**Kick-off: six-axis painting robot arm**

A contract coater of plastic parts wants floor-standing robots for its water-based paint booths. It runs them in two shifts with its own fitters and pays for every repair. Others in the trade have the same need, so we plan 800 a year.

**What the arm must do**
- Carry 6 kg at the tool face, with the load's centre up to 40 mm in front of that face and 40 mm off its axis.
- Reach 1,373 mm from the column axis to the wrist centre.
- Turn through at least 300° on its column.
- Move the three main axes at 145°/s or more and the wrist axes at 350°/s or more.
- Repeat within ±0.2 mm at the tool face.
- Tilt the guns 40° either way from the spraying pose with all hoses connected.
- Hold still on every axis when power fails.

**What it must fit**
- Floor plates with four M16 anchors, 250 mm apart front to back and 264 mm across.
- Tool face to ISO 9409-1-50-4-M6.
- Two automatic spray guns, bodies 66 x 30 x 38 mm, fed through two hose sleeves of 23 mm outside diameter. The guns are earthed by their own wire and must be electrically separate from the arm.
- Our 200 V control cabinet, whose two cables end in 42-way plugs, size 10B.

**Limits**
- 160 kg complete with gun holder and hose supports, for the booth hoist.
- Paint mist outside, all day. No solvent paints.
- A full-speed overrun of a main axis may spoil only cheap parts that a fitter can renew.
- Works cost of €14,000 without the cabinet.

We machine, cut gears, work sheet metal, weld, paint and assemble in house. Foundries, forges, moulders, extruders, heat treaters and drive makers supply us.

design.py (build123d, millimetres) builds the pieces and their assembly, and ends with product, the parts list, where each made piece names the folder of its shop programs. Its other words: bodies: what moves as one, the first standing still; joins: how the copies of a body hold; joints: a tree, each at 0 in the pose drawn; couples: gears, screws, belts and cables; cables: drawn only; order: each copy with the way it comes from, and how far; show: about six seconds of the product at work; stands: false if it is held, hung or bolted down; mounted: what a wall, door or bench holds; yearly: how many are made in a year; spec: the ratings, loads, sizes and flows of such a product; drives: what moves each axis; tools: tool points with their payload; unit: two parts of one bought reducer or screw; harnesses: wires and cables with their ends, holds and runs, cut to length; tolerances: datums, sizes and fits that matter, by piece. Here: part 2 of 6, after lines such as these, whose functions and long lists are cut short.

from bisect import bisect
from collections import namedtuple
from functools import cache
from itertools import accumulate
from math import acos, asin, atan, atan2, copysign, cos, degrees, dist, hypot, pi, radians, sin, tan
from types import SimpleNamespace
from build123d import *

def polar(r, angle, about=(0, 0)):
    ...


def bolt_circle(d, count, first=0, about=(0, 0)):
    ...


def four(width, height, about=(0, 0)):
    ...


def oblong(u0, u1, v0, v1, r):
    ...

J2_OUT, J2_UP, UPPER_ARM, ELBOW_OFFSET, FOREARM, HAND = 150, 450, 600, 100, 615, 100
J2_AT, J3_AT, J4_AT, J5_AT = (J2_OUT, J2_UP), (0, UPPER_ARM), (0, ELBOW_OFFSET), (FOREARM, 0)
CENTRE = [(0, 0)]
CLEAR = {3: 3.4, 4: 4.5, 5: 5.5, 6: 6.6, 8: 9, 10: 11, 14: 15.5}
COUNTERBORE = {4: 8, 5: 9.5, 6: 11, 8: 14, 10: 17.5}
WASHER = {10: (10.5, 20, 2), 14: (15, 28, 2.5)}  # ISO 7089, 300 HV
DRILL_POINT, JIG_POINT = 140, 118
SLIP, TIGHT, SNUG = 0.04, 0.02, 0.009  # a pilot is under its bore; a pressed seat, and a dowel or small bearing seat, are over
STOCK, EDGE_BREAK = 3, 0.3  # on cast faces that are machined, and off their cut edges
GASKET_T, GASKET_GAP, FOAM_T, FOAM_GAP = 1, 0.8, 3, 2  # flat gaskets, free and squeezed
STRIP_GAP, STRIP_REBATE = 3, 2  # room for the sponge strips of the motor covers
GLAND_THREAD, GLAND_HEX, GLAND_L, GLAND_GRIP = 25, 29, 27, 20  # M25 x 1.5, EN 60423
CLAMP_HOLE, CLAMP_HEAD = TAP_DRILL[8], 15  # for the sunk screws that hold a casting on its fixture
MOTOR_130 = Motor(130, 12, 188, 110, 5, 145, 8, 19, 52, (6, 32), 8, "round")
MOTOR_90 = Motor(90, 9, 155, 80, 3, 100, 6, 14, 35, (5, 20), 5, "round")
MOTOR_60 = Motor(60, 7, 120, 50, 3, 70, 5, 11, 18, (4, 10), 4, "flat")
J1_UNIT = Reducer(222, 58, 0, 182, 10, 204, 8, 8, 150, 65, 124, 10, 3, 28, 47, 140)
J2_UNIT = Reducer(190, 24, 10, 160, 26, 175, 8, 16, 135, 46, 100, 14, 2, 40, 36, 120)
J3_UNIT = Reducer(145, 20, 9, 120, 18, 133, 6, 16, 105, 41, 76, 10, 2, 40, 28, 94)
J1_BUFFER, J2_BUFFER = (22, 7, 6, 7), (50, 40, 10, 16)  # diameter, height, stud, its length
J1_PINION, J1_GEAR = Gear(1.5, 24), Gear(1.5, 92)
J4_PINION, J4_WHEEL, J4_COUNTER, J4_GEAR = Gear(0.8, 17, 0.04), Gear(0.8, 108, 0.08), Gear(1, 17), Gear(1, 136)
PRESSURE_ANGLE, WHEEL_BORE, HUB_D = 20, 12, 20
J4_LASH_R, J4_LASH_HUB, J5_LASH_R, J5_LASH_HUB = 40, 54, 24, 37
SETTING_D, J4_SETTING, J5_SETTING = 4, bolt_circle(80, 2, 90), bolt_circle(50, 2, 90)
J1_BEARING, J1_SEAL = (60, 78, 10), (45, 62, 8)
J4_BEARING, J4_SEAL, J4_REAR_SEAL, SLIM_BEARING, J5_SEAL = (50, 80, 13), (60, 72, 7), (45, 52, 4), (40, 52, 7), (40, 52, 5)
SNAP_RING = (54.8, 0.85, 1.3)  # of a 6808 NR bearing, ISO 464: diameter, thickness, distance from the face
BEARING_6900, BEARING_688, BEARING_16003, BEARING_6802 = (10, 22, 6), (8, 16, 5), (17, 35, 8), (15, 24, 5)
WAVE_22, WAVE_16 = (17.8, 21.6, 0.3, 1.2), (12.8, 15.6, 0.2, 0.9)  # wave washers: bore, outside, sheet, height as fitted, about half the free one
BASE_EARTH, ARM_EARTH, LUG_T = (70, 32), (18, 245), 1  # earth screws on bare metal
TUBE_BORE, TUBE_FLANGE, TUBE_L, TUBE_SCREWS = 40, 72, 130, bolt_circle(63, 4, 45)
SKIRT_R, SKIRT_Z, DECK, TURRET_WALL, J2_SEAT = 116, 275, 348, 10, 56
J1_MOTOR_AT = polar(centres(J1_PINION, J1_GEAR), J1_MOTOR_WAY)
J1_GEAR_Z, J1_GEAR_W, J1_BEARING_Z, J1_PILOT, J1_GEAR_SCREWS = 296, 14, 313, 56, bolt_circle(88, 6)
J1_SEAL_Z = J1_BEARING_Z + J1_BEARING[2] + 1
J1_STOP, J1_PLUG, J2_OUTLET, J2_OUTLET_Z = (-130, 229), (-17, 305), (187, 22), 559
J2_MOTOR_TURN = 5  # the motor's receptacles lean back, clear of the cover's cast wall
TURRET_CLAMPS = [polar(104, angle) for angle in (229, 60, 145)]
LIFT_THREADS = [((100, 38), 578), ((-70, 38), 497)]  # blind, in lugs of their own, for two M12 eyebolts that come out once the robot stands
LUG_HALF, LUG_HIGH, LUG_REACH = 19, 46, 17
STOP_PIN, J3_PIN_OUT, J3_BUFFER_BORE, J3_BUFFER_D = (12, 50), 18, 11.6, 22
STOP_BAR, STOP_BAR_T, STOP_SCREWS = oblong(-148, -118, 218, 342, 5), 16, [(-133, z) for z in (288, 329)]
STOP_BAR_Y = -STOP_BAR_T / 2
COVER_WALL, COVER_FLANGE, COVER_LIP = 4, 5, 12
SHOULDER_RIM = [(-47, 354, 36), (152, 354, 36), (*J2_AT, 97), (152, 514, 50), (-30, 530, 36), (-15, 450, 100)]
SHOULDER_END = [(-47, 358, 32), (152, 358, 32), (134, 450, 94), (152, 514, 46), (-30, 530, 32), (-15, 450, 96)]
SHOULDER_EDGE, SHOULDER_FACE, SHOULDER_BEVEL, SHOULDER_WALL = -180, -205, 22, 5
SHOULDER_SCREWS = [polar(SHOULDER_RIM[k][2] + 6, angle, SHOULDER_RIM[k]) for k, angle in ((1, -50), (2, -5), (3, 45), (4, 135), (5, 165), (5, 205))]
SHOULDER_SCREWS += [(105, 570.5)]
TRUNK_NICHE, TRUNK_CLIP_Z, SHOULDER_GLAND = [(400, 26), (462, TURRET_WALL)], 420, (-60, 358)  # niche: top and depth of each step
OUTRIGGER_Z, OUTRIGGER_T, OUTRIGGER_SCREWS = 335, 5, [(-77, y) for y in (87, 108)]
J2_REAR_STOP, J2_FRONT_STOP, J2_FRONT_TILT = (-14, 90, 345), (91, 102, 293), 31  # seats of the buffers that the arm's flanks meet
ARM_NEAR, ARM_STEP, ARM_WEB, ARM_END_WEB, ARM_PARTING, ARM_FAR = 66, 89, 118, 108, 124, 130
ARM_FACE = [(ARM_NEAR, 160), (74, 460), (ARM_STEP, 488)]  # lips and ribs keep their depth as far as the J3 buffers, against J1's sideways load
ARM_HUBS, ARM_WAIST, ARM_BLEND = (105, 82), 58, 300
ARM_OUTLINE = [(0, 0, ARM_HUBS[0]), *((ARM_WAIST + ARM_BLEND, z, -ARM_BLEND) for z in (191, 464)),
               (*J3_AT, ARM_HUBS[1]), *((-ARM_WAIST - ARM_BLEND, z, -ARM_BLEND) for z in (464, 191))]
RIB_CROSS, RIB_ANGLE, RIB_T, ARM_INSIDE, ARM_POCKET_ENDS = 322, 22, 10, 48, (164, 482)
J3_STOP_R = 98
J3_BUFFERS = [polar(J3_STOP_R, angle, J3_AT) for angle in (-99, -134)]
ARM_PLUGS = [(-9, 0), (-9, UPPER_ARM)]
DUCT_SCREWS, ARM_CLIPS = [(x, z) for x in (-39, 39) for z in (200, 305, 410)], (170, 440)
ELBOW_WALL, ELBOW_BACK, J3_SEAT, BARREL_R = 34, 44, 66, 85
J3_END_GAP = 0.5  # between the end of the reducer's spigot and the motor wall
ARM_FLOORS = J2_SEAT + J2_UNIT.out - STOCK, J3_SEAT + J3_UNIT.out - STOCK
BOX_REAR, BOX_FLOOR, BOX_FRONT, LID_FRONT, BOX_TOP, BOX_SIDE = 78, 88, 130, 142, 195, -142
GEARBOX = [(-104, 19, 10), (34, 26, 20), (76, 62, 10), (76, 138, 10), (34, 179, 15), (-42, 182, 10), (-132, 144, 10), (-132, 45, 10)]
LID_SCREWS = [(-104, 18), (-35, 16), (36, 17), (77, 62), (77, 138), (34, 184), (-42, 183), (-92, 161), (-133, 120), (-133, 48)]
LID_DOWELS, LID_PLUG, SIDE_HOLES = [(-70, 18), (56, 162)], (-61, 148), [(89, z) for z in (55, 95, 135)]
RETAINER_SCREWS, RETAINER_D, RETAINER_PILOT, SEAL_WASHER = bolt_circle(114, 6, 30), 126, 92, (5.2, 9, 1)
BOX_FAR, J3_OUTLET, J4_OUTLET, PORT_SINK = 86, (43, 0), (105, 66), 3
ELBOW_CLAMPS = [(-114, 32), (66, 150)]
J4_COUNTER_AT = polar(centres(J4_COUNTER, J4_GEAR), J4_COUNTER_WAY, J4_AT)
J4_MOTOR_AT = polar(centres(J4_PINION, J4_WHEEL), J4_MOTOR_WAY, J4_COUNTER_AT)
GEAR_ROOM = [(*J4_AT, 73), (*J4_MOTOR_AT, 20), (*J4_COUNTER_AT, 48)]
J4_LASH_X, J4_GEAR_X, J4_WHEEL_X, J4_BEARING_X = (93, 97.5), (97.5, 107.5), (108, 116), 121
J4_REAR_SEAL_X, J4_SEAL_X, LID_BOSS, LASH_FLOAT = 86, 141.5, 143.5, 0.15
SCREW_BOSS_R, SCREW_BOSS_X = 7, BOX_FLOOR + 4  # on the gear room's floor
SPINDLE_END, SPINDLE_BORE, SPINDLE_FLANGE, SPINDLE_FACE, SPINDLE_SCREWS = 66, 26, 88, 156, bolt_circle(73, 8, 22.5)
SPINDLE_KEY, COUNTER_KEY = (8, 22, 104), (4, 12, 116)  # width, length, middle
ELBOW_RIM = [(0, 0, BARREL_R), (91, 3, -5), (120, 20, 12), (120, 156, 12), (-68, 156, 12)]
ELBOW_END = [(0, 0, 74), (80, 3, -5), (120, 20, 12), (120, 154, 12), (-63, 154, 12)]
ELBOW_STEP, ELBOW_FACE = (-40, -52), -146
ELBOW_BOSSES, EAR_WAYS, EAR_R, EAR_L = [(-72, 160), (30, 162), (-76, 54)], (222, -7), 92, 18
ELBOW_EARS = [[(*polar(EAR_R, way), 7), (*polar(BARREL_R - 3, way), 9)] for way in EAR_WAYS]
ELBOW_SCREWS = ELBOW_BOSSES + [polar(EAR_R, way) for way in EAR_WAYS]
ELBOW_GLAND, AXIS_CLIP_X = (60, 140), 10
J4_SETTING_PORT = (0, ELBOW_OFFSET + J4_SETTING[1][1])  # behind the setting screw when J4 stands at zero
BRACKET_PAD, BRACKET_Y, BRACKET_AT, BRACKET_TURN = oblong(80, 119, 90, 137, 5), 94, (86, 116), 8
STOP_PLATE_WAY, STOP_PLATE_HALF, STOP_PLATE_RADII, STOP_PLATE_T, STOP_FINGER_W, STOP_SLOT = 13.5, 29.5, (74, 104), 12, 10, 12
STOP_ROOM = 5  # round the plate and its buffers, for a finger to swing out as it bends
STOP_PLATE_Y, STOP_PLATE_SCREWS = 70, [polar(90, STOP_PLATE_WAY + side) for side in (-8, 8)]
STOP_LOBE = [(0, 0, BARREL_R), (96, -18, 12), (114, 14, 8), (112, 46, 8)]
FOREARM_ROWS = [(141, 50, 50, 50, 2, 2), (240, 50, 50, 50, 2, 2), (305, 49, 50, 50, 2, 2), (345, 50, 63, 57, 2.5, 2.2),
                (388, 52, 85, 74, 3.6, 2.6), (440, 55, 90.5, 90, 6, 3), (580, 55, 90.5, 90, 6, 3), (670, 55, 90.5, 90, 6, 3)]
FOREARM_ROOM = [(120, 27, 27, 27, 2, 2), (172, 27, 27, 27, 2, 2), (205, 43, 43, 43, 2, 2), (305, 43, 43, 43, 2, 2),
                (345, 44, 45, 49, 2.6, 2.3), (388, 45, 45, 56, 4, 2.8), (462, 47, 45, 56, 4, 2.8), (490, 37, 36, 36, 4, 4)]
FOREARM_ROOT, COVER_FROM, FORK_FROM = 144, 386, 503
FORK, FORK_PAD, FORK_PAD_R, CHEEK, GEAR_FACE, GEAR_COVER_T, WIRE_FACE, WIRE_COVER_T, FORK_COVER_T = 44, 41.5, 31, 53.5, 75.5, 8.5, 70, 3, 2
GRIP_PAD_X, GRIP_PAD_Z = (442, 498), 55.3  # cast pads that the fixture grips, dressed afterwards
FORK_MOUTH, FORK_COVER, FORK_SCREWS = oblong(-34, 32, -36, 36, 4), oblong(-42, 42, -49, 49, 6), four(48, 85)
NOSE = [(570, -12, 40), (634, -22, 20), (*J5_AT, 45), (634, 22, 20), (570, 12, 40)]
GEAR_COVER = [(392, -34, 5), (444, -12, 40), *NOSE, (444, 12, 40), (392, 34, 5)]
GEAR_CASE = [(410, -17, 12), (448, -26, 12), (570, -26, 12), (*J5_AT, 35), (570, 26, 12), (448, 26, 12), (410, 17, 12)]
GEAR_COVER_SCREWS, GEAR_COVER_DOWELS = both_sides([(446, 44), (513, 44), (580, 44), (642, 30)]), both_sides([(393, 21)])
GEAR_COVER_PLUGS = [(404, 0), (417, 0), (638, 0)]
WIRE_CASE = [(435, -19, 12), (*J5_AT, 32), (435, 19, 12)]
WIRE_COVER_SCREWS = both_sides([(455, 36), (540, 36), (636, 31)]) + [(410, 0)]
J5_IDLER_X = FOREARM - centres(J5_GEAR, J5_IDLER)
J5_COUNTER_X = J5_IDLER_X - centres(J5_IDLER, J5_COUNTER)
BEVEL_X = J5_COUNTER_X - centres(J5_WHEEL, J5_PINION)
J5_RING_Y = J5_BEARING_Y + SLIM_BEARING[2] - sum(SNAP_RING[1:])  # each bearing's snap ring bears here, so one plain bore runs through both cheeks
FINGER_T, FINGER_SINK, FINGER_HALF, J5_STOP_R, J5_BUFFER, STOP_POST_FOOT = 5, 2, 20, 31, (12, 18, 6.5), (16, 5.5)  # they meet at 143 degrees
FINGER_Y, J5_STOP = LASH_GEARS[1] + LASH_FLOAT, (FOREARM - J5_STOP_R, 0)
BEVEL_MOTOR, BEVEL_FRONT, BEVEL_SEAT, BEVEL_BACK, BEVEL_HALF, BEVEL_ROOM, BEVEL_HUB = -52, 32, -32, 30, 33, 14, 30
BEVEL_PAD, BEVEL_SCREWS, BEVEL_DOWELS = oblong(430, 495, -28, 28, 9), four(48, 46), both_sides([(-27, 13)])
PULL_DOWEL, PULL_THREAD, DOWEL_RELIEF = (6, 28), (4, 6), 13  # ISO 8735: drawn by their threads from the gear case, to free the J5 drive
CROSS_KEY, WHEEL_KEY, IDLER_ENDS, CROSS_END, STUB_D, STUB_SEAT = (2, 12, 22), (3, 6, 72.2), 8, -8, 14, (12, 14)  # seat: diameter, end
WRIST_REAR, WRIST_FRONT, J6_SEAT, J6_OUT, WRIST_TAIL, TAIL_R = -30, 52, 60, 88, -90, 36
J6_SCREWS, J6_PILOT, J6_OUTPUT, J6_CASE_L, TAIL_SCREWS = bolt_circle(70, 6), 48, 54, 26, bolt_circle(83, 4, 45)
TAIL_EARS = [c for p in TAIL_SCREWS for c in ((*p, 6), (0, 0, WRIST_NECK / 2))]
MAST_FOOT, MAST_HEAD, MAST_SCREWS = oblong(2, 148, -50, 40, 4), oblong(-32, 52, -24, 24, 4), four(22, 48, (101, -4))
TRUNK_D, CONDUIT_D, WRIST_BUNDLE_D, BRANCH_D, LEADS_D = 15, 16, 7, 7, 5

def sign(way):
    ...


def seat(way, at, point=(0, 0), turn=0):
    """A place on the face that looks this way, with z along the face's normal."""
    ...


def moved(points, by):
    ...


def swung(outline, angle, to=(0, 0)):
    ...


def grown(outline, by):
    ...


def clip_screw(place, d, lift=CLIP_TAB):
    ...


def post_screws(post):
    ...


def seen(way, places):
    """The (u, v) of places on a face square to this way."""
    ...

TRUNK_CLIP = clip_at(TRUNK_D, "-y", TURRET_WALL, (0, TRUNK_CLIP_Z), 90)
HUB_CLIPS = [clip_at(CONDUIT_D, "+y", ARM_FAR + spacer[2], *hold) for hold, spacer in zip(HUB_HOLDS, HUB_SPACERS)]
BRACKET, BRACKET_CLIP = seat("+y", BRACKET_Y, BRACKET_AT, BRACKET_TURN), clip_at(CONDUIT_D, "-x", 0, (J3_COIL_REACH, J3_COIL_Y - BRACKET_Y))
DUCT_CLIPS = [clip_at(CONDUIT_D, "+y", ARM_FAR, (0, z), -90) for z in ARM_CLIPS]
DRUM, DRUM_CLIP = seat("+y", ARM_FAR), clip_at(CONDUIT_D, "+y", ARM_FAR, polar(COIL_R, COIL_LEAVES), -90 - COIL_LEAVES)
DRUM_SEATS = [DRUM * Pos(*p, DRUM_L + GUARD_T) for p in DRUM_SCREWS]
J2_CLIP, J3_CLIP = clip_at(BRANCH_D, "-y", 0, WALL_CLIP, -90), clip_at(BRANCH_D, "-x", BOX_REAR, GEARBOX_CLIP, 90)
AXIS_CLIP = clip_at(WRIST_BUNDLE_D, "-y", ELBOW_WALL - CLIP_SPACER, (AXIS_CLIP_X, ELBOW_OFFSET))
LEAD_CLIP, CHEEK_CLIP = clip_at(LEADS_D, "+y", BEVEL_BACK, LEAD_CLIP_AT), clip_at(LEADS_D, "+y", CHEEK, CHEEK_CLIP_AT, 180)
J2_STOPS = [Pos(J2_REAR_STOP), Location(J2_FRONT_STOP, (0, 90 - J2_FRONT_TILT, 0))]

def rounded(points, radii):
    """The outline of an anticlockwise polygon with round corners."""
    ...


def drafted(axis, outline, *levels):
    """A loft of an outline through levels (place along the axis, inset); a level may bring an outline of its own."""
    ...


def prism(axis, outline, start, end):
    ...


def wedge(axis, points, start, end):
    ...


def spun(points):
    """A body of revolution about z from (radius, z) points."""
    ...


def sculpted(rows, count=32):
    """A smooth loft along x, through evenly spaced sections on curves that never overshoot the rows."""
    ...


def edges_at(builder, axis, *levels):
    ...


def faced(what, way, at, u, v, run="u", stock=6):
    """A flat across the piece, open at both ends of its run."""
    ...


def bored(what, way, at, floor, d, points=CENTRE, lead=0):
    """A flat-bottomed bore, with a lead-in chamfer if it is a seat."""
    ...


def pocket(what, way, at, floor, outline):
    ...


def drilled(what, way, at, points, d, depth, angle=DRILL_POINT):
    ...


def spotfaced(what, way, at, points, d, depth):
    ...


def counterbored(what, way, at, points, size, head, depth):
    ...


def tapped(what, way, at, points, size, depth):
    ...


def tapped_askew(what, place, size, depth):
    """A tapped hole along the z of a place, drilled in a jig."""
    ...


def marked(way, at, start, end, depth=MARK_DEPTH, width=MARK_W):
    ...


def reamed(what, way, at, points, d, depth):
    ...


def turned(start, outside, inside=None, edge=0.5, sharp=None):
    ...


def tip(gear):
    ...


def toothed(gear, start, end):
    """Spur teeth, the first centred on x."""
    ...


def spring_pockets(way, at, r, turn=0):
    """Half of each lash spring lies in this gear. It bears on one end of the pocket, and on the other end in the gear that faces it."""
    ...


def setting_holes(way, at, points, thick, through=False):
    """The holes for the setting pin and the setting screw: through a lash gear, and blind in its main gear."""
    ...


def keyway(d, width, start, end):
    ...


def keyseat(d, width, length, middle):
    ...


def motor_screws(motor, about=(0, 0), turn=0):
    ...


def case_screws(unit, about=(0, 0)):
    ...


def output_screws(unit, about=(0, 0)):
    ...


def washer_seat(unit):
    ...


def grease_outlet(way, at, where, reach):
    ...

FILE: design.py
def skirt_shape(gap=0):
    low, high = SKIRT_Z - 4.5, DECK - 2 + gap
    profile = [(-120, low + 2.5), (0, low), (120, low + 2.5), (120, high - 3), (0, high), (-120, high - 3)]
    return prism("z", [(0, 0, SKIRT_R + gap)], low - 5, high + 5) & wedge("x", profile, -130, 130)


def turret_body():
    gusset = [(60, 322, 20), (172, 303, 24), (*J2_AT, 104)]
    x, y = J1_MOTOR_AT
    with BuildPart() as body:
        add(skirt_shape())
        add(drafted("y", oblong(-90, 16, DECK - 35, J2_REAR_STOP[2] + 5, 5), (0, 0), (SKIRT_R + 1, 2)))  # ledge for the rear buffer and the outrigger
        add(drafted("y", oblong(-130, -42, OUTRIGGER_Z + 4, 380, 6), (TURRET_WALL - 2, 0), (125, -2)), mode=Mode.SUBTRACT)
        add(drafted("y", rounded([(40, SKIRT_Z - 4), (110, SKIRT_Z - 4), (81, 319), (40, 319)], 5), (0, 0), (128, 2.2)))  # boss for the front buffer
        add(drafted("y", grown(SHOULDER_RIM, COVER_LIP), (-STOCK, 0.2), (0, 0), (TURRET_WALL - 2, 0.3), (TURRET_WALL, 2)))
        for top, depth in ((TRUNK_NICHE[0][0] + 8, TRUNK_NICHE[0][1] + 7), (492, TURRET_WALL + 13)):  # closed niche over the J1 cable way
            add(drafted("y", oblong(-35, 35, DECK - 22, top, 14), (2, 0), (depth, depth / 30)))
        add(drafted("y", [(*SHOULDER_GLAND, 16.5)], (2, 0), (TURRET_WALL + STOCK, 0.4)))
        add(drafted("y", gusset, (0, 0), (J2_SEAT - 5, 1.3), (J2_SEAT - 2, 4)))
        add(drafted("y", [(*J2_AT, 107)], (1, 0), (J2_SEAT + STOCK, 1.5)))
        for rib in ([(-95, 490, 5), (60, 490, 5)], [(-78, 400, 5), (-78, 484, 5)]):
            add(drafted("y", rib, (2, 0), (36, 1.2)))
        for (u, v), top in LIFT_THREADS:
            add(drafted("y", oblong(u - LUG_HALF, u + LUG_HALF, top - LUG_HIGH, top + PORT_SINK, 4), (0, 0), (v + LUG_REACH, 1)))
        add(drafted("y", oblong(J2_OUTLET[0] - 14, J2_OUTLET[0] + 14, 520, J2_OUTLET_Z + PORT_SINK, 4), (2, 0), (J2_OUTLET[1] + 13, 0.8)))
        add(drafted("y", oblong(x - 69, x + 69, DECK - 17, DECK + 5, 6), (0, 0), (y - 67, 3)))  # motor shelf
        add(drafted("y", oblong(-146, -96, SKIRT_Z + 1, 342, 6), (-40, 0.8), (0, 0)))  # ear for the stop bar
        with Locations(seat("+y", 0, J2_AT)):
            add(spun([(0, -5), (52.2, -5), (52, 0), (53, 32), (76, 32), (77, 62), (0, 62)]), mode=Mode.SUBTRACT)
    return body.part


def turret_core():
    return spun([(0, 228), (88, 232), (88, SKIRT_Z + 8), (71, SKIRT_Z + 8), (71, J1_BEARING_Z - STOCK), (0, J1_BEARING_Z - STOCK)])


def niche_core():
    with BuildPart() as core:
        for top, depth in TRUNK_NICHE:
            add(drafted("y", oblong(-27, 27, DECK - 1, top, 4), (-STOCK, 0), (depth, (depth + STOCK) / 30)))
    return core.part


def make_turret():
    with BuildPart() as turret:
        add(turret_body())
        add(turret_core(), mode=Mode.SUBTRACT)
        add(niche_core(), mode=Mode.SUBTRACT)
        drilled("clamp holes", "-z", SKIRT_Z, TURRET_CLAMPS, CLAMP_HOLE, DECK - SKIRT_Z)
        drilled("clamp holes", "+z", DECK - 3.5, TURRET_CLAMPS[:1], CLAMP_HEAD, 3, JIG_POINT)
        bored("J2 reducer seat", "+y", J2_SEAT + STOCK, J2_SEAT, 216, [J2_AT])
        bored("J2 reducer pilot", "+y", J2_SEAT, J2_SEAT - J2_UNIT.depth - 1, J2_UNIT.spigot, [J2_AT], 1)
        bored("J2 motor pilot", "+y", J2_SEAT - J2_UNIT.depth - 1, -STOCK - 0.5, MOTOR_130.spigot, [J2_AT])
        tapped("J2 case screws", "+y", J2_SEAT, case_screws(J2_UNIT, J2_AT), 8, 18)
        spotfaced("gland seat", "+y", TURRET_WALL + STOCK, [SHOULDER_GLAND], 35, STOCK)
        tapped("gland", "+y", TURRET_WALL, [SHOULDER_GLAND], GLAND_THREAD, TURRET_WALL + 6)
        marked("+y", J2_SEAT, *(polar(r, 180, J2_AT) for r in (97, 107)))
        pocket("front buffer seat", "+y", 129, J2_FRONT_STOP[1] - 26, swung(oblong(0, 24, -38, 38, 10.5), J2_FRONT_TILT, J2_FRONT_STOP[::2]))
        tapped_askew("front buffer", J2_STOPS[1], J2_BUFFER[2], J2_BUFFER[3] + 2.5)
        pocket("stop bar seat", "+y", 0, STOP_BAR_Y, oblong(-160, -SKIRT_R - 1, 262, 356, 11))
        tapped("stop bar screws", "+y", STOP_BAR_Y, STOP_SCREWS, 10, 35.5)
        faced("J1 reducer seat", "-z", SKIRT_Z, (-120, 125), (-120, 130), "v", 5)
        bored("J1 reducer pilot", "-z", SKIRT_Z, SKIRT_Z + J1_UNIT.depth + 1, J1_UNIT.spigot, lead=1)
        bored("gear room", "-z", SKIRT_Z + J1_UNIT.depth + 1, J1_BEARING_Z, 148)
        bored("bearing seat", "-z", J1_BEARING_Z, J1_SEAL_Z - 1, J1_BEARING[1], lead=0.5)
        bored("inner ring relief", "-z", J1_SEAL_Z - 1, J1_SEAL_Z, 72)
        bored("seal seat", "-z", J1_SEAL_Z, J1_SEAL_Z + J1_SEAL[2], J1_SEAL[1], lead=0.5)
        tapped("J1 case screws", "-z", SKIRT_Z, case_screws(J1_UNIT), 8, 18)
        faced("J1 motor seat", "+z", DECK, (-60, 90), (-165, -12), stock=16)
        bored("cable way", "-z", J1_SEAL_Z + J1_SEAL[2], DECK + 8, J1_UNIT.hole)
        bored("J1 motor pilot", "+z", DECK, DECK - 6, MOTOR_130.spigot, [J1_MOTOR_AT], 0.5)
        bored("pinion room", "+z", DECK - 6, SKIRT_Z + 10, 46, [J1_MOTOR_AT])
        tapped("J1 motor screws", "+z", DECK, motor_screws(MOTOR_130, J1_MOTOR_AT), 8, 19)
        pocket("outrigger seat", "+z", OUTRIGGER_Z + 4, OUTRIGGER_Z, oblong(-100, -47, 75, 130, 10.5))
        bored("rear buffer seat", "+z", J2_REAR_STOP[2] + 5, J2_REAR_STOP[2], J2_BUFFER[0] + 14, [J2_REAR_STOP[:2]])
        tapped("rear buffer", "+z", J2_REAR_STOP[2], [J2_REAR_STOP[:2]], J2_BUFFER[2], J2_BUFFER[3] + 2.5)
        for where, top in LIFT_THREADS:
            spotfaced("eyebolt seat", "+z", top + PORT_SINK, [where], 32, PORT_SINK)
            tapped("eyebolt", "+z", top, [where], 12, 23.5)
        grease_outlet("+z", J2_OUTLET_Z + PORT_SINK, J2_OUTLET, 78)
        tapped("outrigger screws", "+z", OUTRIGGER_Z, OUTRIGGER_SCREWS, 6, 12.5)
        faced("motor wall", "-y", 0, (-135, 268), (DECK + 8, 586), "u", STOCK)
        faced("motor wall beside the skirt", "-y", 0, (SKIRT_R + 2, 268), (295, DECK + 12), "v", STOCK)
        pocket("gate dressed", "-y", -STOCK, TURRET_WALL + 1, oblong(-40, 40, 577, 602, 11))
        tapped("J2 motor screws", "-y", 0, motor_screws(MOTOR_130, J2_AT, J2_MOTOR_TURN), 8, 16)
        tapped("cover screws", "-y", 0, SHOULDER_SCREWS, 5, 12)
        tapped("clip screw", "-y", 0, seen("y", [clip_screw(J2_CLIP, BRANCH_D)]), 5, 9)
        tapped("trunk clip screw", "-y", TURRET_WALL, seen("y", [clip_screw(TRUNK_CLIP, TRUNK_D)]), 5, 7.8)
        spotfaced("grease port", "-y", -SKIRT_R, [J1_PLUG], 16, 4)
        tapped("grease port", "-y", 4 - SKIRT_R, [J1_PLUG], 8, 14)
        drilled("grease way", "-y", 4 - SKIRT_R, [J1_PLUG], 5, 44)
    return turret.part


def shoulder_shape(wall, start):
    with BuildPart() as shape:
        edge, end = SHOULDER_EDGE + 0.4 * wall, SHOULDER_FACE + wall
        add(drafted("y", SHOULDER_END, (start, wall, SHOULDER_RIM), (edge + 4, wall), (edge, wall + 0.8), (edge - 3, wall + 2.8),
                    (end + 2.5, SHOULDER_BEVEL + wall / 2 - 2), (end + 0.7, SHOULDER_BEVEL + wall / 2 + 0.5), (end, SHOULDER_BEVEL + wall / 2 + 4)))
    return shape.part


def shoulder_cover_body():
    with BuildPart() as body:
        add(shoulder_shape(0, -2))
        add(drafted("y", SHOULDER_RIM, (STOCK, -COVER_LIP), (-COVER_FLANGE, 0.3 - COVER_LIP)))
    return body.part


def deck_room(gap):
    """The turret's skirt and the raw foot of its wall, which the shoulder cover is cut round."""
    return skirt_shape(gap) + wedge("y", [(-130, 280), (SKIRT_R + 2 + gap, 280), (SKIRT_R + 2 + gap, DECK + 8 + gap), (-130, DECK + 8 + gap)], -STOCK - gap, STOCK)


def shoulder_cover_core():
    with BuildPart() as core:
        add(deck_room(STRIP_GAP) & wedge("x", [(-125, 303), (STOCK, 300), (STOCK, 380), (-125, 380)], -SKIRT_R, 130))
        add(shoulder_shape(SHOULDER_WALL, STOCK))
    return core.part


def make_shoulder_cover():
    with BuildPart() as cover:
        add(shoulder_cover_body())
        add(shoulder_cover_core(), mode=Mode.SUBTRACT)
        faced("rim", "+y", 0, (-135, 268), (298, 586), stock=STOCK)
        pocket("seal rebate", "+y", 0, -STRIP_REBATE, grown(SHOULDER_RIM, -0.5))
        drilled("screw holes", "+y", 0, SHOULDER_SCREWS, CLEAR[5], COVER_FLANGE + 0.5)
    return cover.part


def arm_pockets():
    """The four triangles between the crossed ribs, each with its floor."""
    slope, found = tan(radians(RIB_ANGLE)), []
    apex = RIB_T / 2 / cos(radians(RIB_ANGLE))
    for s, end in zip((-1, 1), ARM_POCKET_ENDS):
        run, half = (ARM_INSIDE - apex) / slope, abs(end - RIB_CROSS) * slope - apex
        found.append((rounded([(s * apex, RIB_CROSS), (s * ARM_INSIDE, RIB_CROSS - s * run), (s * ARM_INSIDE, RIB_CROSS + s * run)], (20, 4.5, 4.5)), ARM_WEB))
        found.append((rounded([(0, RIB_CROSS + s * apex / slope), (s * half, end), (-s * half, end)], (5, 26, 26)), ARM_END_WEB))
    return found


def arm_body():
    with BuildPart() as body:
        levels = (ARM_NEAR, 1.2), (ARM_PARTING, 0), (ARM_FAR - 2, 0.8), (ARM_FAR, 3.5)
        add(drafted("y", ARM_OUTLINE, *levels))
        add(drafted("y", [(*J3_BUFFERS[1], 14), (-40, 470, 10), (-55, 580, 14)], (ARM_NEAR + 2, 1.2), (ARM_PARTING, 0), (ARM_FAR - 3, 2)))
        add(wedge("x", [(60, ARM_FACE[0][1]), *ARM_FACE, (ARM_STEP, 700), (60, 700)], -120, 120), mode=Mode.SUBTRACT)
        for outline, floor in arm_pockets():
            add(drafted("y", outline, (ARM_NEAR - 1, 0), (floor - 2, 1.4), (floor, 3.4)), mode=Mode.SUBTRACT)
        with Locations(seat("+y", 0)):  # the cup over the J2 reducer
            add(spun([(0, 60), (95, 60), (94, 88), (65, 88), (64, ARM_FLOORS[0]), (0, ARM_FLOORS[0])]), mode=Mode.SUBTRACT)
        add(drafted("y", [(*J3_AT, 50)], (ARM_STEP - 1, 0), (ARM_FLOORS[1], 1)), mode=Mode.SUBTRACT)
    return body.part


def make_upper_arm():
    with BuildPart() as arm:
        add(arm_body())
        for unit, at, base, face in ((J2_UNIT, (0, 0), J2_SEAT, ARM_NEAR), (J3_UNIT, J3_AT, J3_SEAT, ARM_STEP)):
            clear = base + unit.thick + unit.nose + 1
            bored("room for the reducer case", "-y", face, clear, unit.flange + 6, [at])
            bored("carrier pilot", "-y", clear, base + unit.out, unit.carrier, [at], 1)
            bored("washer seats", "+y", ARM_FAR, washer_seat(unit), WASHER[unit.out_screw][1] + 1, output_screws(unit, at))
            drilled("carrier screws", "-y", base + unit.out, output_screws(unit, at), CLEAR[unit.out_screw], washer_seat(unit) - base - unit.out + 0.5)
            marked("-y", face, *(polar(unit.flange / 2 + r, 180, at) for r in (2, 10)))
        reamed("J3 stop pins", "-y", ARM_STEP, J3_BUFFERS, STOP_PIN[0] - TIGHT, STOP_PIN[1] - J3_PIN_OUT)
        tapped("grease ports", "+y", ARM_FAR, ARM_PLUGS, 8, 12)
        drilled("clamp holes", "+y", ARM_FAR, ARM_PLUGS, CLAMP_HOLE, 30)  # they stay as grease ways
        for plug, floor in zip(ARM_PLUGS, ARM_FLOORS):
            drilled("clamp holes", "-y", floor, [plug], CLAMP_HEAD, 7, JIG_POINT)
        tapped("cover and clip screws", "+y", ARM_FAR, DUCT_SCREWS + seen("y", [clip_screw(c, CONDUIT_D) for c in (*DUCT_CLIPS, *HUB_CLIPS, DRUM_CLIP)] + DRUM_SEATS), 5, 7.8)
        tapped("earth screw", "+y", ARM_FAR, [ARM_EARTH], 4, 8.1)
        pocket("gate dressed", "+y", ARM_FAR, ARM_PARTING - 22, oblong(-40, 40, -ARM_HUBS[0] - 24, 1.2 - ARM_HUBS[0], 11))
    return arm.part


def gearbox_back(gap):
    """The gearbox as the elbow cover meets it: its motor face, the step at the wall, and its sloping underside."""
    face, step = BOX_REAR - gap, ELBOW_WALL - 4 - gap
    plan = [(face, -160), (145, -160), (145, 40), (face - 5, 40), (face - 5, step), (face, step)]
    return wedge("z", plan, 0, 180) & above_sill(gap)


def above_sill(gap):
    return wedge("x", [(-160, 10.2 - gap), (42, 5.8 - gap), (42, 180), (-160, 180)], 60, 150)


def elbow_body():
    y = ELBOW_WALL
    with BuildPart() as body:
        draft = [(BOX_REAR - 2, -150), (150, -150), (150, 90), (BOX_REAR - 4, 90), (BOX_REAR - 5, y)]
        add(prism("x", GEARBOX, 70, BOX_FRONT + STOCK) & wedge("z", draft, 0, 200))
        add(drafted("y", oblong(BOX_REAR + 1, BOX_FRONT - 1, 180, BOX_TOP + STOCK, 4), (-44, 1.4), (y, 0), (y + 3, 0.1)))  # equipment pad
        add(drafted("y", [ELBOW_RIM[0], (74, 160, 8), ELBOW_RIM[-1]], (y - STOCK, 0), (y, -0.3), (ELBOW_BACK, 0)))
        add(drafted("y", STOP_LOBE, (y - 2, 0.3), (y, 0.1), (J3_SEAT + STOCK, 0.8)))
        add(drafted("y", [(*p, 13) for p in STOP_PLATE_SCREWS], (J3_SEAT, 0), (STOP_PLATE_Y + STOCK, 0.3)))
        add(drafted("y", ELBOW_EARS[0], (y - STOCK, 0), (y, -0.3), (ELBOW_BACK, 0)))
        add(drafted("y", BRACKET_PAD, (BOX_FAR - 2, -0.4), (BRACKET_Y + STOCK, 0)))
        add(elbow_cover_shape(0) & above_sill(0) & wedge("z", [draft[0], (BOX_REAR + 5, -150), (BOX_REAR + 8, y), draft[-1]], 0, 200))  # web that closes the cover's corners
        with Locations(seat("+y", y)):
            add(spun([(0, -5), (37.2, -5), (37, 0), (37.5, 16), (56.5, 16), (57.5, 40), (0, 40)]), mode=Mode.SUBTRACT)
    return body.part


def screw_bosses(under_gear):
    """Bosses keep the screw holes out of the grease; those that the J4 gears pass over are machined."""
    points = motor_screws(MOTOR_60, J4_MOTOR_AT) + seen("x", [clip_screw(J3_CLIP, BRANCH_D)])
    return [p for p in points if (dist(p, J4_AT) < tip(J4_GEAR) / 2 + SCREW_BOSS_R) == under_gear]


def elbow_core():
    with BuildPart() as core:
        add(drafted("x", GEAR_ROOM, (BOX_FLOOR, 3), (BOX_FLOOR + 2.5, 0.8), (BOX_FRONT + 10, 0)))
        for under_gear, top in ((False, SCREW_BOSS_X), (True, SCREW_BOSS_X + STOCK)):
            for p in screw_bosses(under_gear):
                add(drafted("x", [(*p, SCREW_BOSS_R)], (BOX_FLOOR - 1, 0), (top, 2)), mode=Mode.SUBTRACT)
        add(drafted("x", [(*J4_AT, 32)], (BOX_FLOOR - 1, 0), (J4_REAR_SEAL_X + J4_REAR_SEAL[2] + STOCK, 1)), mode=Mode.SUBTRACT)
    return core.part


def stop_plate_seat():
    """It runs on past both fingers, to let the buffers in."""
    ends = [STOP_PLATE_WAY + s * (STOP_PLATE_HALF + 5) for s in (-1, 1)]
    first, last = ((*polar(J3_STOP_R, way), J3_BUFFER_D / 2 + STOP_ROOM) for way in ends)
    edge = [(*polar(STOP_PLATE_RADII[1] + STOP_ROOM - 60, STOP_PLATE_WAY + s * STOP_PLATE_HALF / 3), 60) for s in (-1, 1)]
    return [first, *edge, last, *((*polar(STOP_PLATE_RADII[0], way), 10.5) for way in ends[::-1])]


def make_elbow_housing():
    floor, boss = J3_SEAT - J3_UNIT.depth - J3_END_GAP, J4_REAR_SEAL_X + J4_REAR_SEAL[2]
    with BuildPart() as elbow:
        add(elbow_body())
        add(elbow_core(), mode=Mode.SUBTRACT)
        for d, depth in ((CLAMP_HEAD, 10), (CLAMP_HOLE, BOX_FRONT - BOX_REAR + 6)):
            drilled("clamp holes", "-x", BOX_REAR - 5, ELBOW_CLAMPS, d, depth, JIG_POINT)
        faced("lid face", "+x", BOX_FRONT, (-150, 95), (0, 205), stock=STOCK + 1)
        bored("seal boss", "+x", boss + STOCK, boss, 66, [J4_AT])
        bored("screw bosses", "+x", SCREW_BOSS_X + STOCK, SCREW_BOSS_X, 2 * SCREW_BOSS_R + 2, screw_bosses(under_gear=True))
        bored("spindle bearing and seal seat", "+x", boss, BOX_REAR - 6, SLIM_BEARING[1], [J4_AT], 0.5)
        bored("countershaft bearing seat", "+x", BOX_FLOOR, BOX_FLOOR - BEARING_6900[2] - WAVE_22[3], BEARING_6900[1], [J4_COUNTER_AT], 0.5)
        drilled("pinion hole", "+x", BOX_FLOOR, [J4_MOTOR_AT], 24, 14)
        tapped("lid screws", "+x", BOX_FRONT, LID_SCREWS, 5, 12)
        reamed("lid dowels", "+x", BOX_FRONT, LID_DOWELS, 5 - TIGHT, 8)
        faced("cover face", "-y", ELBOW_WALL, (-95, BOX_REAR - 5), (-95, 175), "v", STOCK)
        faced("cover face under the gearbox", "-y", ELBOW_WALL, (60, 130), (-95, 6), "u", STOCK)
        tapped("J3 motor screws", "-y", ELBOW_WALL, motor_screws(MOTOR_90), 6, 8.5)
        drilled("cover screws", "-y", ELBOW_WALL, ELBOW_SCREWS, CLEAR[5], 11)
        tapped("axis clip screw", "-y", ELBOW_WALL, seen("y", [clip_screw(AXIS_CLIP, WRIST_BUNDLE_D)]), 5, 12)
        bored("J3 reducer seat", "+y", J3_SEAT + STOCK, J3_SEAT, J3_UNIT.flange + 1)
        bored("J3 reducer pilot", "+y", J3_SEAT, floor, J3_UNIT.spigot, lead=1)
        bored("J3 motor pilot", "+y", floor, ELBOW_WALL - STOCK - 0.5, MOTOR_90.spigot)
        tapped("J3 case screws", "+y", J3_SEAT, case_screws(J3_UNIT), 6, 12)
        bored("gland seat", "+y", BOX_FAR, ELBOW_BACK - 1, 35, [ELBOW_GLAND])
        tapped("gland", "+y", ELBOW_BACK - 1, [ELBOW_GLAND], GLAND_THREAD, 15.5)
        pocket("stop plate seat", "+y", BOX_FAR, STOP_PLATE_Y, stop_plate_seat())
        tapped("stop plate screws", "+y", STOP_PLATE_Y, STOP_PLATE_SCREWS, 8, 20)
        spotfaced("sunk cover screw", "+y", STOP_PLATE_Y, ELBOW_SCREWS[-1:], COUNTERBORE[5], STOP_PLATE_Y - ELBOW_BACK)
        faced("bracket pad", "+y", BRACKET_Y, (78, 123), (86, 139), stock=STOCK)
        tapped("bracket screws", "+y", BRACKET_Y, seen("y", post_screws(BRACKET)), 5, 10.5)
        marked("+y", J3_SEAT + STOCK, (-J3_UNIT.flange / 2, 0), (-BARREL_R, 0))
        grease_outlet("+y", BOX_FAR, J4_OUTLET, 23)
        grease_outlet("-x", -BARREL_R - 1, J3_OUTLET, 46)
        faced("motor face", "-x", BOX_REAR, (-150, ELBOW_WALL - 4), (0, 205), "v")
        bored("J4 motor pilot", "-x", BOX_REAR, BOX_REAR + 4, MOTOR_60.spigot, [J4_MOTOR_AT], 0.5)
        tapped("J4 motor screws", "-x", BOX_REAR, motor_screws(MOTOR_60, J4_MOTOR_AT), 5, 8.3)
        tapped("branch clip screw", "-x", BOX_REAR, seen("x", [clip_screw(J3_CLIP, BRANCH_D)]), 5, 7.8)
        tapped("setting port", "-x", BOX_REAR, [J4_SETTING_PORT], 8, BOX_FLOOR - BOX_REAR + 2.5)
        faced("equipment pad", "+z", BOX_TOP, (70, 140), (-50, 45), "v", STOCK + 1)
        tapped("mast screws", "+z", BOX_TOP, MAST_SCREWS, 6, 12)
        tapped("equipment holes", "-y", BOX_SIDE, SIDE_HOLES, 6, 10)
    return elbow.part


def elbow_cover_shape(wall):
    end, r = ELBOW_FACE + wall, 7 - wall
    return drafted("y", ELBOW_END, (ELBOW_WALL + STOCK, wall, ELBOW_RIM), (ELBOW_STEP[0] + wall / 2, wall + 1.4, ELBOW_RIM),
                   (ELBOW_STEP[1] + wall / 2, wall + 1.7), *((end + r - b, wall + 3.3 + r - a) for a, b in bolt_circle(2 * r, 12)[:4]))


def elbow_cover_body():
    with BuildPart() as body:
        add(elbow_cover_shape(0))
        for ear in ELBOW_EARS:
            add(drafted("y", ear, (ELBOW_WALL + STOCK, 0), (ELBOW_WALL - EAR_L + 2, 0.5), (ELBOW_WALL - EAR_L, 2.5)))
    return body.part


def elbow_cover_core():
    with BuildPart() as core:
        add(elbow_cover_shape(COVER_WALL))
        for p in ELBOW_BOSSES:
            add(drafted("y", [(*p, 7)], (ELBOW_WALL - 18, 3), (ELBOW_WALL - 14, 0.5), (ELBOW_WALL + 5, 0)), mode=Mode.SUBTRACT)
        add(gearbox_back(STRIP_GAP))
    return core.part


def make_elbow_cover():
    with BuildPart() as cover:
        add(elbow_cover_body())
        add(elbow_cover_core(), mode=Mode.SUBTRACT)
        faced("rim", "+y", ELBOW_WALL - GASKET_GAP, (-95, 102), (-95, 178), stock=STOCK + GASKET_GAP)
        tapped("screw bosses", "+y", ELBOW_WALL - GASKET_GAP, ELBOW_SCREWS, 5, 11)
    return cover.part


def lid_body():
    with BuildPart() as body:
        add(drafted("x", GEARBOX, (BOX_FRONT - STOCK, 0), (LID_FRONT - 1, 0.3), (LID_FRONT, 1.3)))
        add(drafted("x", [(*J4_AT, 41)], (LID_FRONT - 1, 0), (LID_BOSS + STOCK, 0.3)))
        add(drafted("x", [(*J4_AT, 29)], (120, 0), (150, -1)), mode=Mode.SUBTRACT)
    return body.part

def make_gearbox_lid():
    with BuildPart() as lid:
        add(lid_body())
        faced("joint face", "-x", BOX_FRONT, (-150, 95), (-2, 202), stock=STOCK)
        bored("retainer pilot", "-x", BOX_FRONT, J4_BEARING_X + J4_BEARING[2], RETAINER_PILOT, [J4_AT], 0.5)
        bored("seal seat", "-x", J4_BEARING_X + J4_BEARING[2], J4_SEAL_X, J4_SEAL[1], [J4_AT], 0.5)
        bored("spindle hole", "-x", J4_SEAL_X, LID_BOSS + STOCK + 0.3, J4_SEAL[0] + 6, [J4_AT])
        bored("boss", "+x", LID_BOSS + STOCK, LID_BOSS, 86, [J4_AT])
        marked("+x", LID_FRONT, *(polar(r, 0, J4_AT) for r in (49, 60)))
        bored("countershaft bearing seat", "-x", BOX_FRONT, BOX_FRONT + BEARING_6900[2], BEARING_6900[1], [J4_COUNTER_AT], 0.5)
        spotfaced("inner ring relief", "-x", BOX_FRONT + BEARING_6900[2], [J4_COUNTER_AT], 16, 1)
        reamed("dowels", "-x", BOX_FRONT, LID_DOWELS, 5 + SLIP / 2, 8.5)
        counterbored("lid screws", "+x", LID_FRONT, LID_SCREWS, 5, 5.5, 12)
        counterbored("retainer screws", "+x", LID_FRONT, moved(RETAINER_SCREWS, J4_AT), 5, 5.5 + SEAL_WASHER[2], 12)
        tapped("grease port", "+x", LID_FRONT, [LID_PLUG], 8, 14.5)
    return lid.part


def forearm_body():
    with BuildPart() as body:
        add(sculpted(FOREARM_ROWS))
        add(drafted("y", [(120, -60, 10), (520, -27, 40), *NOSE[1:4], (520, 27, 40), (120, 60, 10)], (-98, 0.5), (0, -1.2), (98, 0.5)), mode=Mode.INTERSECT)
        near = -GEAR_FACE - STOCK
        add(wedge("z", [(COVER_FROM - 1.5, -100), (700, -100), (700, near), (COVER_FROM - 0.5, near)], -70, 70), mode=Mode.SUBTRACT)
        add(wedge("y", four(400, 140, (500, 0)), WIRE_FACE + STOCK, 100), mode=Mode.SUBTRACT)
        add(drafted("y", GEAR_CASE, (near - 1, 2), (-CHEEK - 2, 3)), mode=Mode.SUBTRACT)
        for s in (-1, 1):
            add(drafted("y", oblong(*GRIP_PAD_X, *sorted((s * 50, s * (GRIP_PAD_Z + 2))), 2), (-8, 0.15), (0, 0), (8, 0.15)))
    return body.part


def forearm_core():
    window = [WIRE_CASE[0], *grown(BEVEL_PAD, 2.5)[1:3], WIRE_CASE[2]]  # over the pad, flush with the wire case's rear wall
    with BuildPart() as core:
        add(sculpted(FOREARM_ROOM))
        add(prism("x", FORK_MOUTH, BEVEL_X, FORK_FROM + 2))
        add(prism("y", BEVEL_PAD, -60, BEVEL_SEAT + 2), mode=Mode.SUBTRACT)
        add(prism("y", oblong(FORK_FROM, 700, -80, 80, 6), -FORK, FORK))
        for s in (-1, 1):
            add(drafted("y", [(*J5_AT, FORK_PAD_R)], (s * (FORK + 1), -1), (s * (FORK_PAD - STOCK), 0)), mode=Mode.SUBTRACT)
        add(prism("y", window, 20, CHEEK))
        add(drafted("y", WIRE_CASE, (CHEEK, 0), (WIRE_FACE + STOCK, -0.3), (WIRE_FACE + 28, 2)))
    return core.part


def make_forearm():
    with BuildPart() as arm:
        add(forearm_body())
        add(forearm_core(), mode=Mode.SUBTRACT)
        faced("gear cover face", "-y", -GEAR_FACE, (COVER_FROM, 668), (-60, 60), "v", STOCK + 1)
        pocket("gear case", "-y", -GEAR_FACE, -CHEEK, GEAR_CASE)
        faced("wire cover face", "+y", WIRE_FACE, (360, 668), (-60, 60), "u", STOCK + 1)
        for way in ("-y", "+y"):
            bored("snap ring seat", way, sign(way) * CHEEK, sign(way) * J5_RING_Y, SNAP_RING[0] + 1.2, [J5_AT])
            bored("wrist bore", way, sign(way) * J5_RING_Y, sign(way) * (FORK_PAD - STOCK - 1), SLIM_BEARING[1], [J5_AT], 0.3)
            pocket("fork pad", "+z", 56, -FORK_PAD_R - 3, oblong(FOREARM - 42, FOREARM + 42, *sorted((sign(way) * 19, sign(way) * FORK_PAD)), 10.5))
        bored("countershaft bearing seat", "-y", -CHEEK, BEARING_6900[2] + WAVE_22[3] - CHEEK, BEARING_6900[1], [(J5_COUNTER_X, 0)], 0.4)
        reamed("idler pin", "-y", -CHEEK, [(J5_IDLER_X, 0)], IDLER_ENDS - TIGHT, 10)
        drilled("cross shaft hole", "-y", -CHEEK, [(BEVEL_X, 0)], 16, 24)
        drilled("bevel housing screws", "-y", -CHEEK, moved(BEVEL_SCREWS, (BEVEL_X, 0)), CLEAR[4], 24)
        reamed("bevel housing dowels", "-y", -CHEEK, moved(BEVEL_DOWELS, (BEVEL_X, 0)), PULL_DOWEL[0] - TIGHT, 24)
        drilled("dowel relief", "-y", -CHEEK, moved(BEVEL_DOWELS, (BEVEL_X, 0)), CLEAR[PULL_DOWEL[0]], DOWEL_RELIEF)
        tapped("gear cover screws", "-y", -GEAR_FACE, GEAR_COVER_SCREWS, 5, 11)
        reamed("gear cover dowels", "-y", -GEAR_FACE, GEAR_COVER_DOWELS, 5 - TIGHT, 8)
        pocket("bevel housing pad", "+y", BEVEL_SEAT + 2.5, BEVEL_SEAT, grown(BEVEL_PAD, 1.5))
        tapped("wire cover screws", "+y", WIRE_FACE, WIRE_COVER_SCREWS, 4, 9)
        tapped("clip screw", "+y", CHEEK, seen("y", [clip_screw(CHEEK_CLIP, LEADS_D)]), 5, 11.5)
        for way in ("-z", "+z"):
            faced("grip pad", way, sign(way) * GRIP_PAD_Z, (GRIP_PAD_X[0] - 1, GRIP_PAD_X[1] + 1), (-20, 20), stock=STOCK)
        faced("root", "-x", FOREARM_ROOT, (-60, 60), (-62, 62), stock=STOCK + 1)
        bored("spindle pilot", "-x", FOREARM_ROOT, SPINDLE_FACE, SPINDLE_FLANGE, lead=1)
        tapped("spindle screws", "-x", SPINDLE_FACE, SPINDLE_SCREWS, 6, 14)
        marked("-x", FOREARM_ROOT, (46, 0), (51, 0))
        tapped("fork cover screws", "+x", FORK_FROM, FORK_SCREWS, 4, 7.5)
        drilled("zero mark", "+x", FOREARM + NOSE[2][2] + 1, [(FORK + 3, 0)], 2, 2, JIG_POINT)
    return arm.part


def gear_cover_body():
    outside = -GEAR_FACE - GEAR_COVER_T
    return drafted("y", GEAR_COVER, (STOCK - GEAR_FACE, 0), (outside + 2.5, 0.3), (outside + 0.7, 1), (outside, 2.6))


def make_gear_cover():
    outside = -GEAR_FACE - GEAR_COVER_T
    with BuildPart() as cover:
        add(gear_cover_body())
        faced("joint face", "+y", -GEAR_FACE, (380, 668), (-60, 60), stock=STOCK)
        for x, (bore, d, width) in ((BEVEL_X, BEARING_688), (J5_COUNTER_X, BEARING_6900)):
            bored("bearing seat", "+y", -GEAR_FACE, -GEAR_FACE - width, d, [(x, 0)], 0.4)
            spotfaced("inner ring relief", "+y", -GEAR_FACE - width, [(x, 0)], (bore + d) / 2, 0.5)
        bored("stop post seat", "+y", -GEAR_FACE, -GEAR_FACE - STOP_POST_FOOT[1], STOP_POST_FOOT[0], [J5_STOP], 0.4)
        bored("idler pin seat", "+y", -GEAR_FACE, -GEAR_FACE - 5.5, IDLER_ENDS + SLIP, [(J5_IDLER_X, 0)], 0.4)
        reamed("dowels", "+y", -GEAR_FACE, GEAR_COVER_DOWELS, 5 + SLIP / 2, GEAR_COVER_T + 0.3)
        counterbored("cover screws", "-y", outside, GEAR_COVER_SCREWS, 5, 5, GEAR_COVER_T + 0.3)
        tapped("grease ports", "-y", outside, GEAR_COVER_PLUGS, 6, GEAR_COVER_T + 2)
    return cover.part


def wrist_cover_shape(wall):
    end, r = WRIST_TAIL + wall, TAIL_R - wall
    with BuildPart() as shape:
        add(drafted("x", [(0, 0, r)], (WRIST_REAR + STOCK, 0), (end, 1.3)))
        fillet(edges_at(shape, "x", end), 6 - wall)
    return shape.part


def wrist_cover_body():
    return wrist_cover_shape(0) + drafted("x", TAIL_EARS, (WRIST_REAR + STOCK, 0), (WRIST_REAR - COVER_FLANGE, 0.3))


def make_wrist_cover():
    with BuildPart() as cover:
        add(wrist_cover_body())
        add(wrist_cover_shape(COVER_WALL), mode=Mode.SUBTRACT)
        faced("rim", "+x", WRIST_REAR - GASKET_GAP, (-48, 48), (-48, 48), stock=STOCK + GASKET_GAP)
        drilled("screw holes", "+x", WRIST_REAR - GASKET_GAP, TAIL_SCREWS, CLEAR[4], COVER_FLANGE + 0.5)
    return cover.part


# ======== Gears, shafts and other turned pieces; z is the coordinate along their axis in the link

def make_cable_tube():
    with BuildPart() as tube:
        turned(-4, [(TUBE_FLANGE, 0), (J1_UNIT.hole - SLIP, 8), (J1_SEAL[0], TUBE_L)], [(TUBE_BORE, TUBE_L)], 0.8)
        drilled("screw holes", "-z", -4, TUBE_SCREWS, CLEAR[4], 4.5)
    return tube.part


def make_j1_centre_gear():
    top = J1_GEAR_Z + J1_GEAR_W
    with BuildPart() as gear:
        turned(J1_GEAR_Z, [(tip(J1_GEAR), top), (65, J1_BEARING_Z), (J1_BEARING[0] + TIGHT, J1_SEAL_Z - 1)],
               [(J1_PILOT, J1_GEAR_Z + 5), (J1_UNIT.hole, J1_SEAL_Z - 1)], sharp=tip(J1_GEAR))
        counterbored("screws", "+z", top, J1_GEAR_SCREWS, 5, 5.5, J1_GEAR_W + 0.3)
        toothed(J1_GEAR, J1_GEAR_Z, top)
    return gear.part


def make_j1_pinion():
    start, top, end = J1_GEAR_Z - 1, J1_GEAR_Z + J1_GEAR_W + 1, DECK - MOTOR_130.rise - 1
    with BuildPart() as gear:
        turned(start, [(tip(J1_PINION), top), (31, end)], [(MOTOR_130.shaft, end)], sharp=tip(J1_PINION))
        keyway(MOTOR_130.shaft, MOTOR_130.key[0], start, end)
        toothed(J1_PINION, start, top)
    return gear.part


def make_j4_spindle():
    collar = FOREARM_ROOT + 1
    with BuildPart() as spindle:
        turned(SPINDLE_END, [(SLIM_BEARING[0], J4_BEARING_X + 0.5), (J4_BEARING[0] + TIGHT, J4_BEARING_X + J4_BEARING[2]),
                             (J4_SEAL[0], collar), (SPINDLE_FLANGE - SLIP, SPINDLE_FACE)], [(SPINDLE_BORE, SPINDLE_FACE)], 1)
        counterbored("forearm screws", "-z", collar, SPINDLE_SCREWS, 6, 6.5, SPINDLE_FACE - collar + 0.3)
        keyseat(SLIM_BEARING[0], *SPINDLE_KEY)
    return spindle.part


def make_j4_gear():
    start = J4_LASH_X[0] - LASH_FLOAT
    with BuildPart() as gear:
        turned(start, [(J4_LASH_HUB - SLIP, J4_GEAR_X[0]), (tip(J4_GEAR), J4_GEAR_X[1]), (58.5, J4_BEARING_X)],
               [(SLIM_BEARING[0] + SLIP / 2, J4_BEARING_X)], sharp=tip(J4_GEAR))
        spring_pockets("-z", J4_GEAR_X[0], J4_LASH_R)
        setting_holes("-z", J4_GEAR_X[0], J4_SETTING, J4_GEAR_X[1] - J4_GEAR_X[0])
        keyway(SLIM_BEARING[0], SPINDLE_KEY[0], start, J4_BEARING_X)
        toothed(J4_GEAR, *J4_GEAR_X)
    return gear.part


def lash_gear(gear, ends, hub, way, r, turn, setting):
    with BuildPart() as half:
        turned(ends[0], [(tip(gear), ends[1])], [(hub, ends[1])], 0.3, sharp=tip(gear))
        spring_pockets(way, ends[way == "+z"], r, -turn)
        setting_holes(way, ends[way == "+z"], setting, ends[1] - ends[0], through=True)
        toothed(gear, *ends)
    return half.part


def make_j4_lash_gear():
    return lash_gear(J4_GEAR, J4_LASH_X, J4_LASH_HUB, "+z", J4_LASH_R, J4_LASH, J4_SETTING)


def make_j4_seal_ring():
    start, end = BOX_REAR + SLIM_BEARING[2], J4_LASH_X[0] - LASH_FLOAT
    with BuildPart() as collar:
        turned(start, [(43.6, start + 0.8), (J4_REAR_SEAL[0], end - 2), (J4_LASH_HUB + 8, end)], [(SLIM_BEARING[0] + SLIP, end)], 0.4)
    return collar.part


def make_bearing_retainer():
    """Houses the whole cross roller bearing, centres in the lid, and clamps the outer ring against it."""
    flange, end = BOX_FRONT - 0.2, J4_BEARING_X + J4_BEARING[2] - 0.2
    with BuildPart() as ring:
        turned(J4_BEARING_X - 3.5, [(RETAINER_PILOT, J4_BEARING_X + 1), (RETAINER_D, flange), (RETAINER_PILOT - SLIP, end)], [(73, J4_BEARING_X), (J4_BEARING[1], end)])
        tapped("screws", "+z", flange, RETAINER_SCREWS, 5, 9.5)
    return ring.part


def make_j4_countershaft():
    d, _, w = BEARING_6900
    with BuildPart() as shaft:
        turned(BOX_FLOOR - w, [(d - SLIP / 2, BOX_FLOOR), (13, J4_LASH_X[0] - 0.5), (tip(J4_COUNTER), J4_WHEEL_X[0]), (WHEEL_BORE + TIGHT, BOX_FRONT),
                               (d + SNUG, BOX_FRONT + w)], sharp=tip(J4_COUNTER))
        keyseat(WHEEL_BORE, *COUNTER_KEY)
        toothed(J4_COUNTER, J4_LASH_X[0] - 0.5, J4_WHEEL_X[0])
    return shaft.part


def make_j4_wheel():
    start, end = J4_WHEEL_X[0], J4_WHEEL_X[1] + 8
    with BuildPart() as gear:
        turned(start, [(tip(J4_WHEEL), J4_WHEEL_X[1]), (22, end)], [(WHEEL_BORE, end)], sharp=tip(J4_WHEEL))
        keyway(WHEEL_BORE, COUNTER_KEY[0], start, end)
        toothed(J4_WHEEL, *J4_WHEEL_X)
    return gear.part


def make_j4_pinion():
    start, floor, (width, _) = BOX_REAR + MOTOR_60.rise + 1, BOX_REAR + MOTOR_60.reach + 0.3, MOTOR_60.key
    with BuildPart() as gear:
        turned(start, [(HUB_D - 2, floor + 2), (11.2, J4_WHEEL_X[0]), (tip(J4_PINION), J4_WHEEL_X[1])],
               [(MOTOR_60.shaft, floor), (0, J4_WHEEL_X[1])], 0.3, sharp=tip(J4_PINION))
        drilled("end screw", "+z", J4_WHEEL_X[1], CENTRE, CLEAR[MOTOR_60.bolt], J4_WHEEL_X[1] - floor)
        drilled("keyway run-out", "+x", HUB_D / 2, [(0, floor - 2.7)], width + 0.5, 6)
        keyway(MOTOR_60.shaft, width, start, floor - 2.7)
        toothed(J4_PINION, *J4_WHEEL_X)
    return gear.part
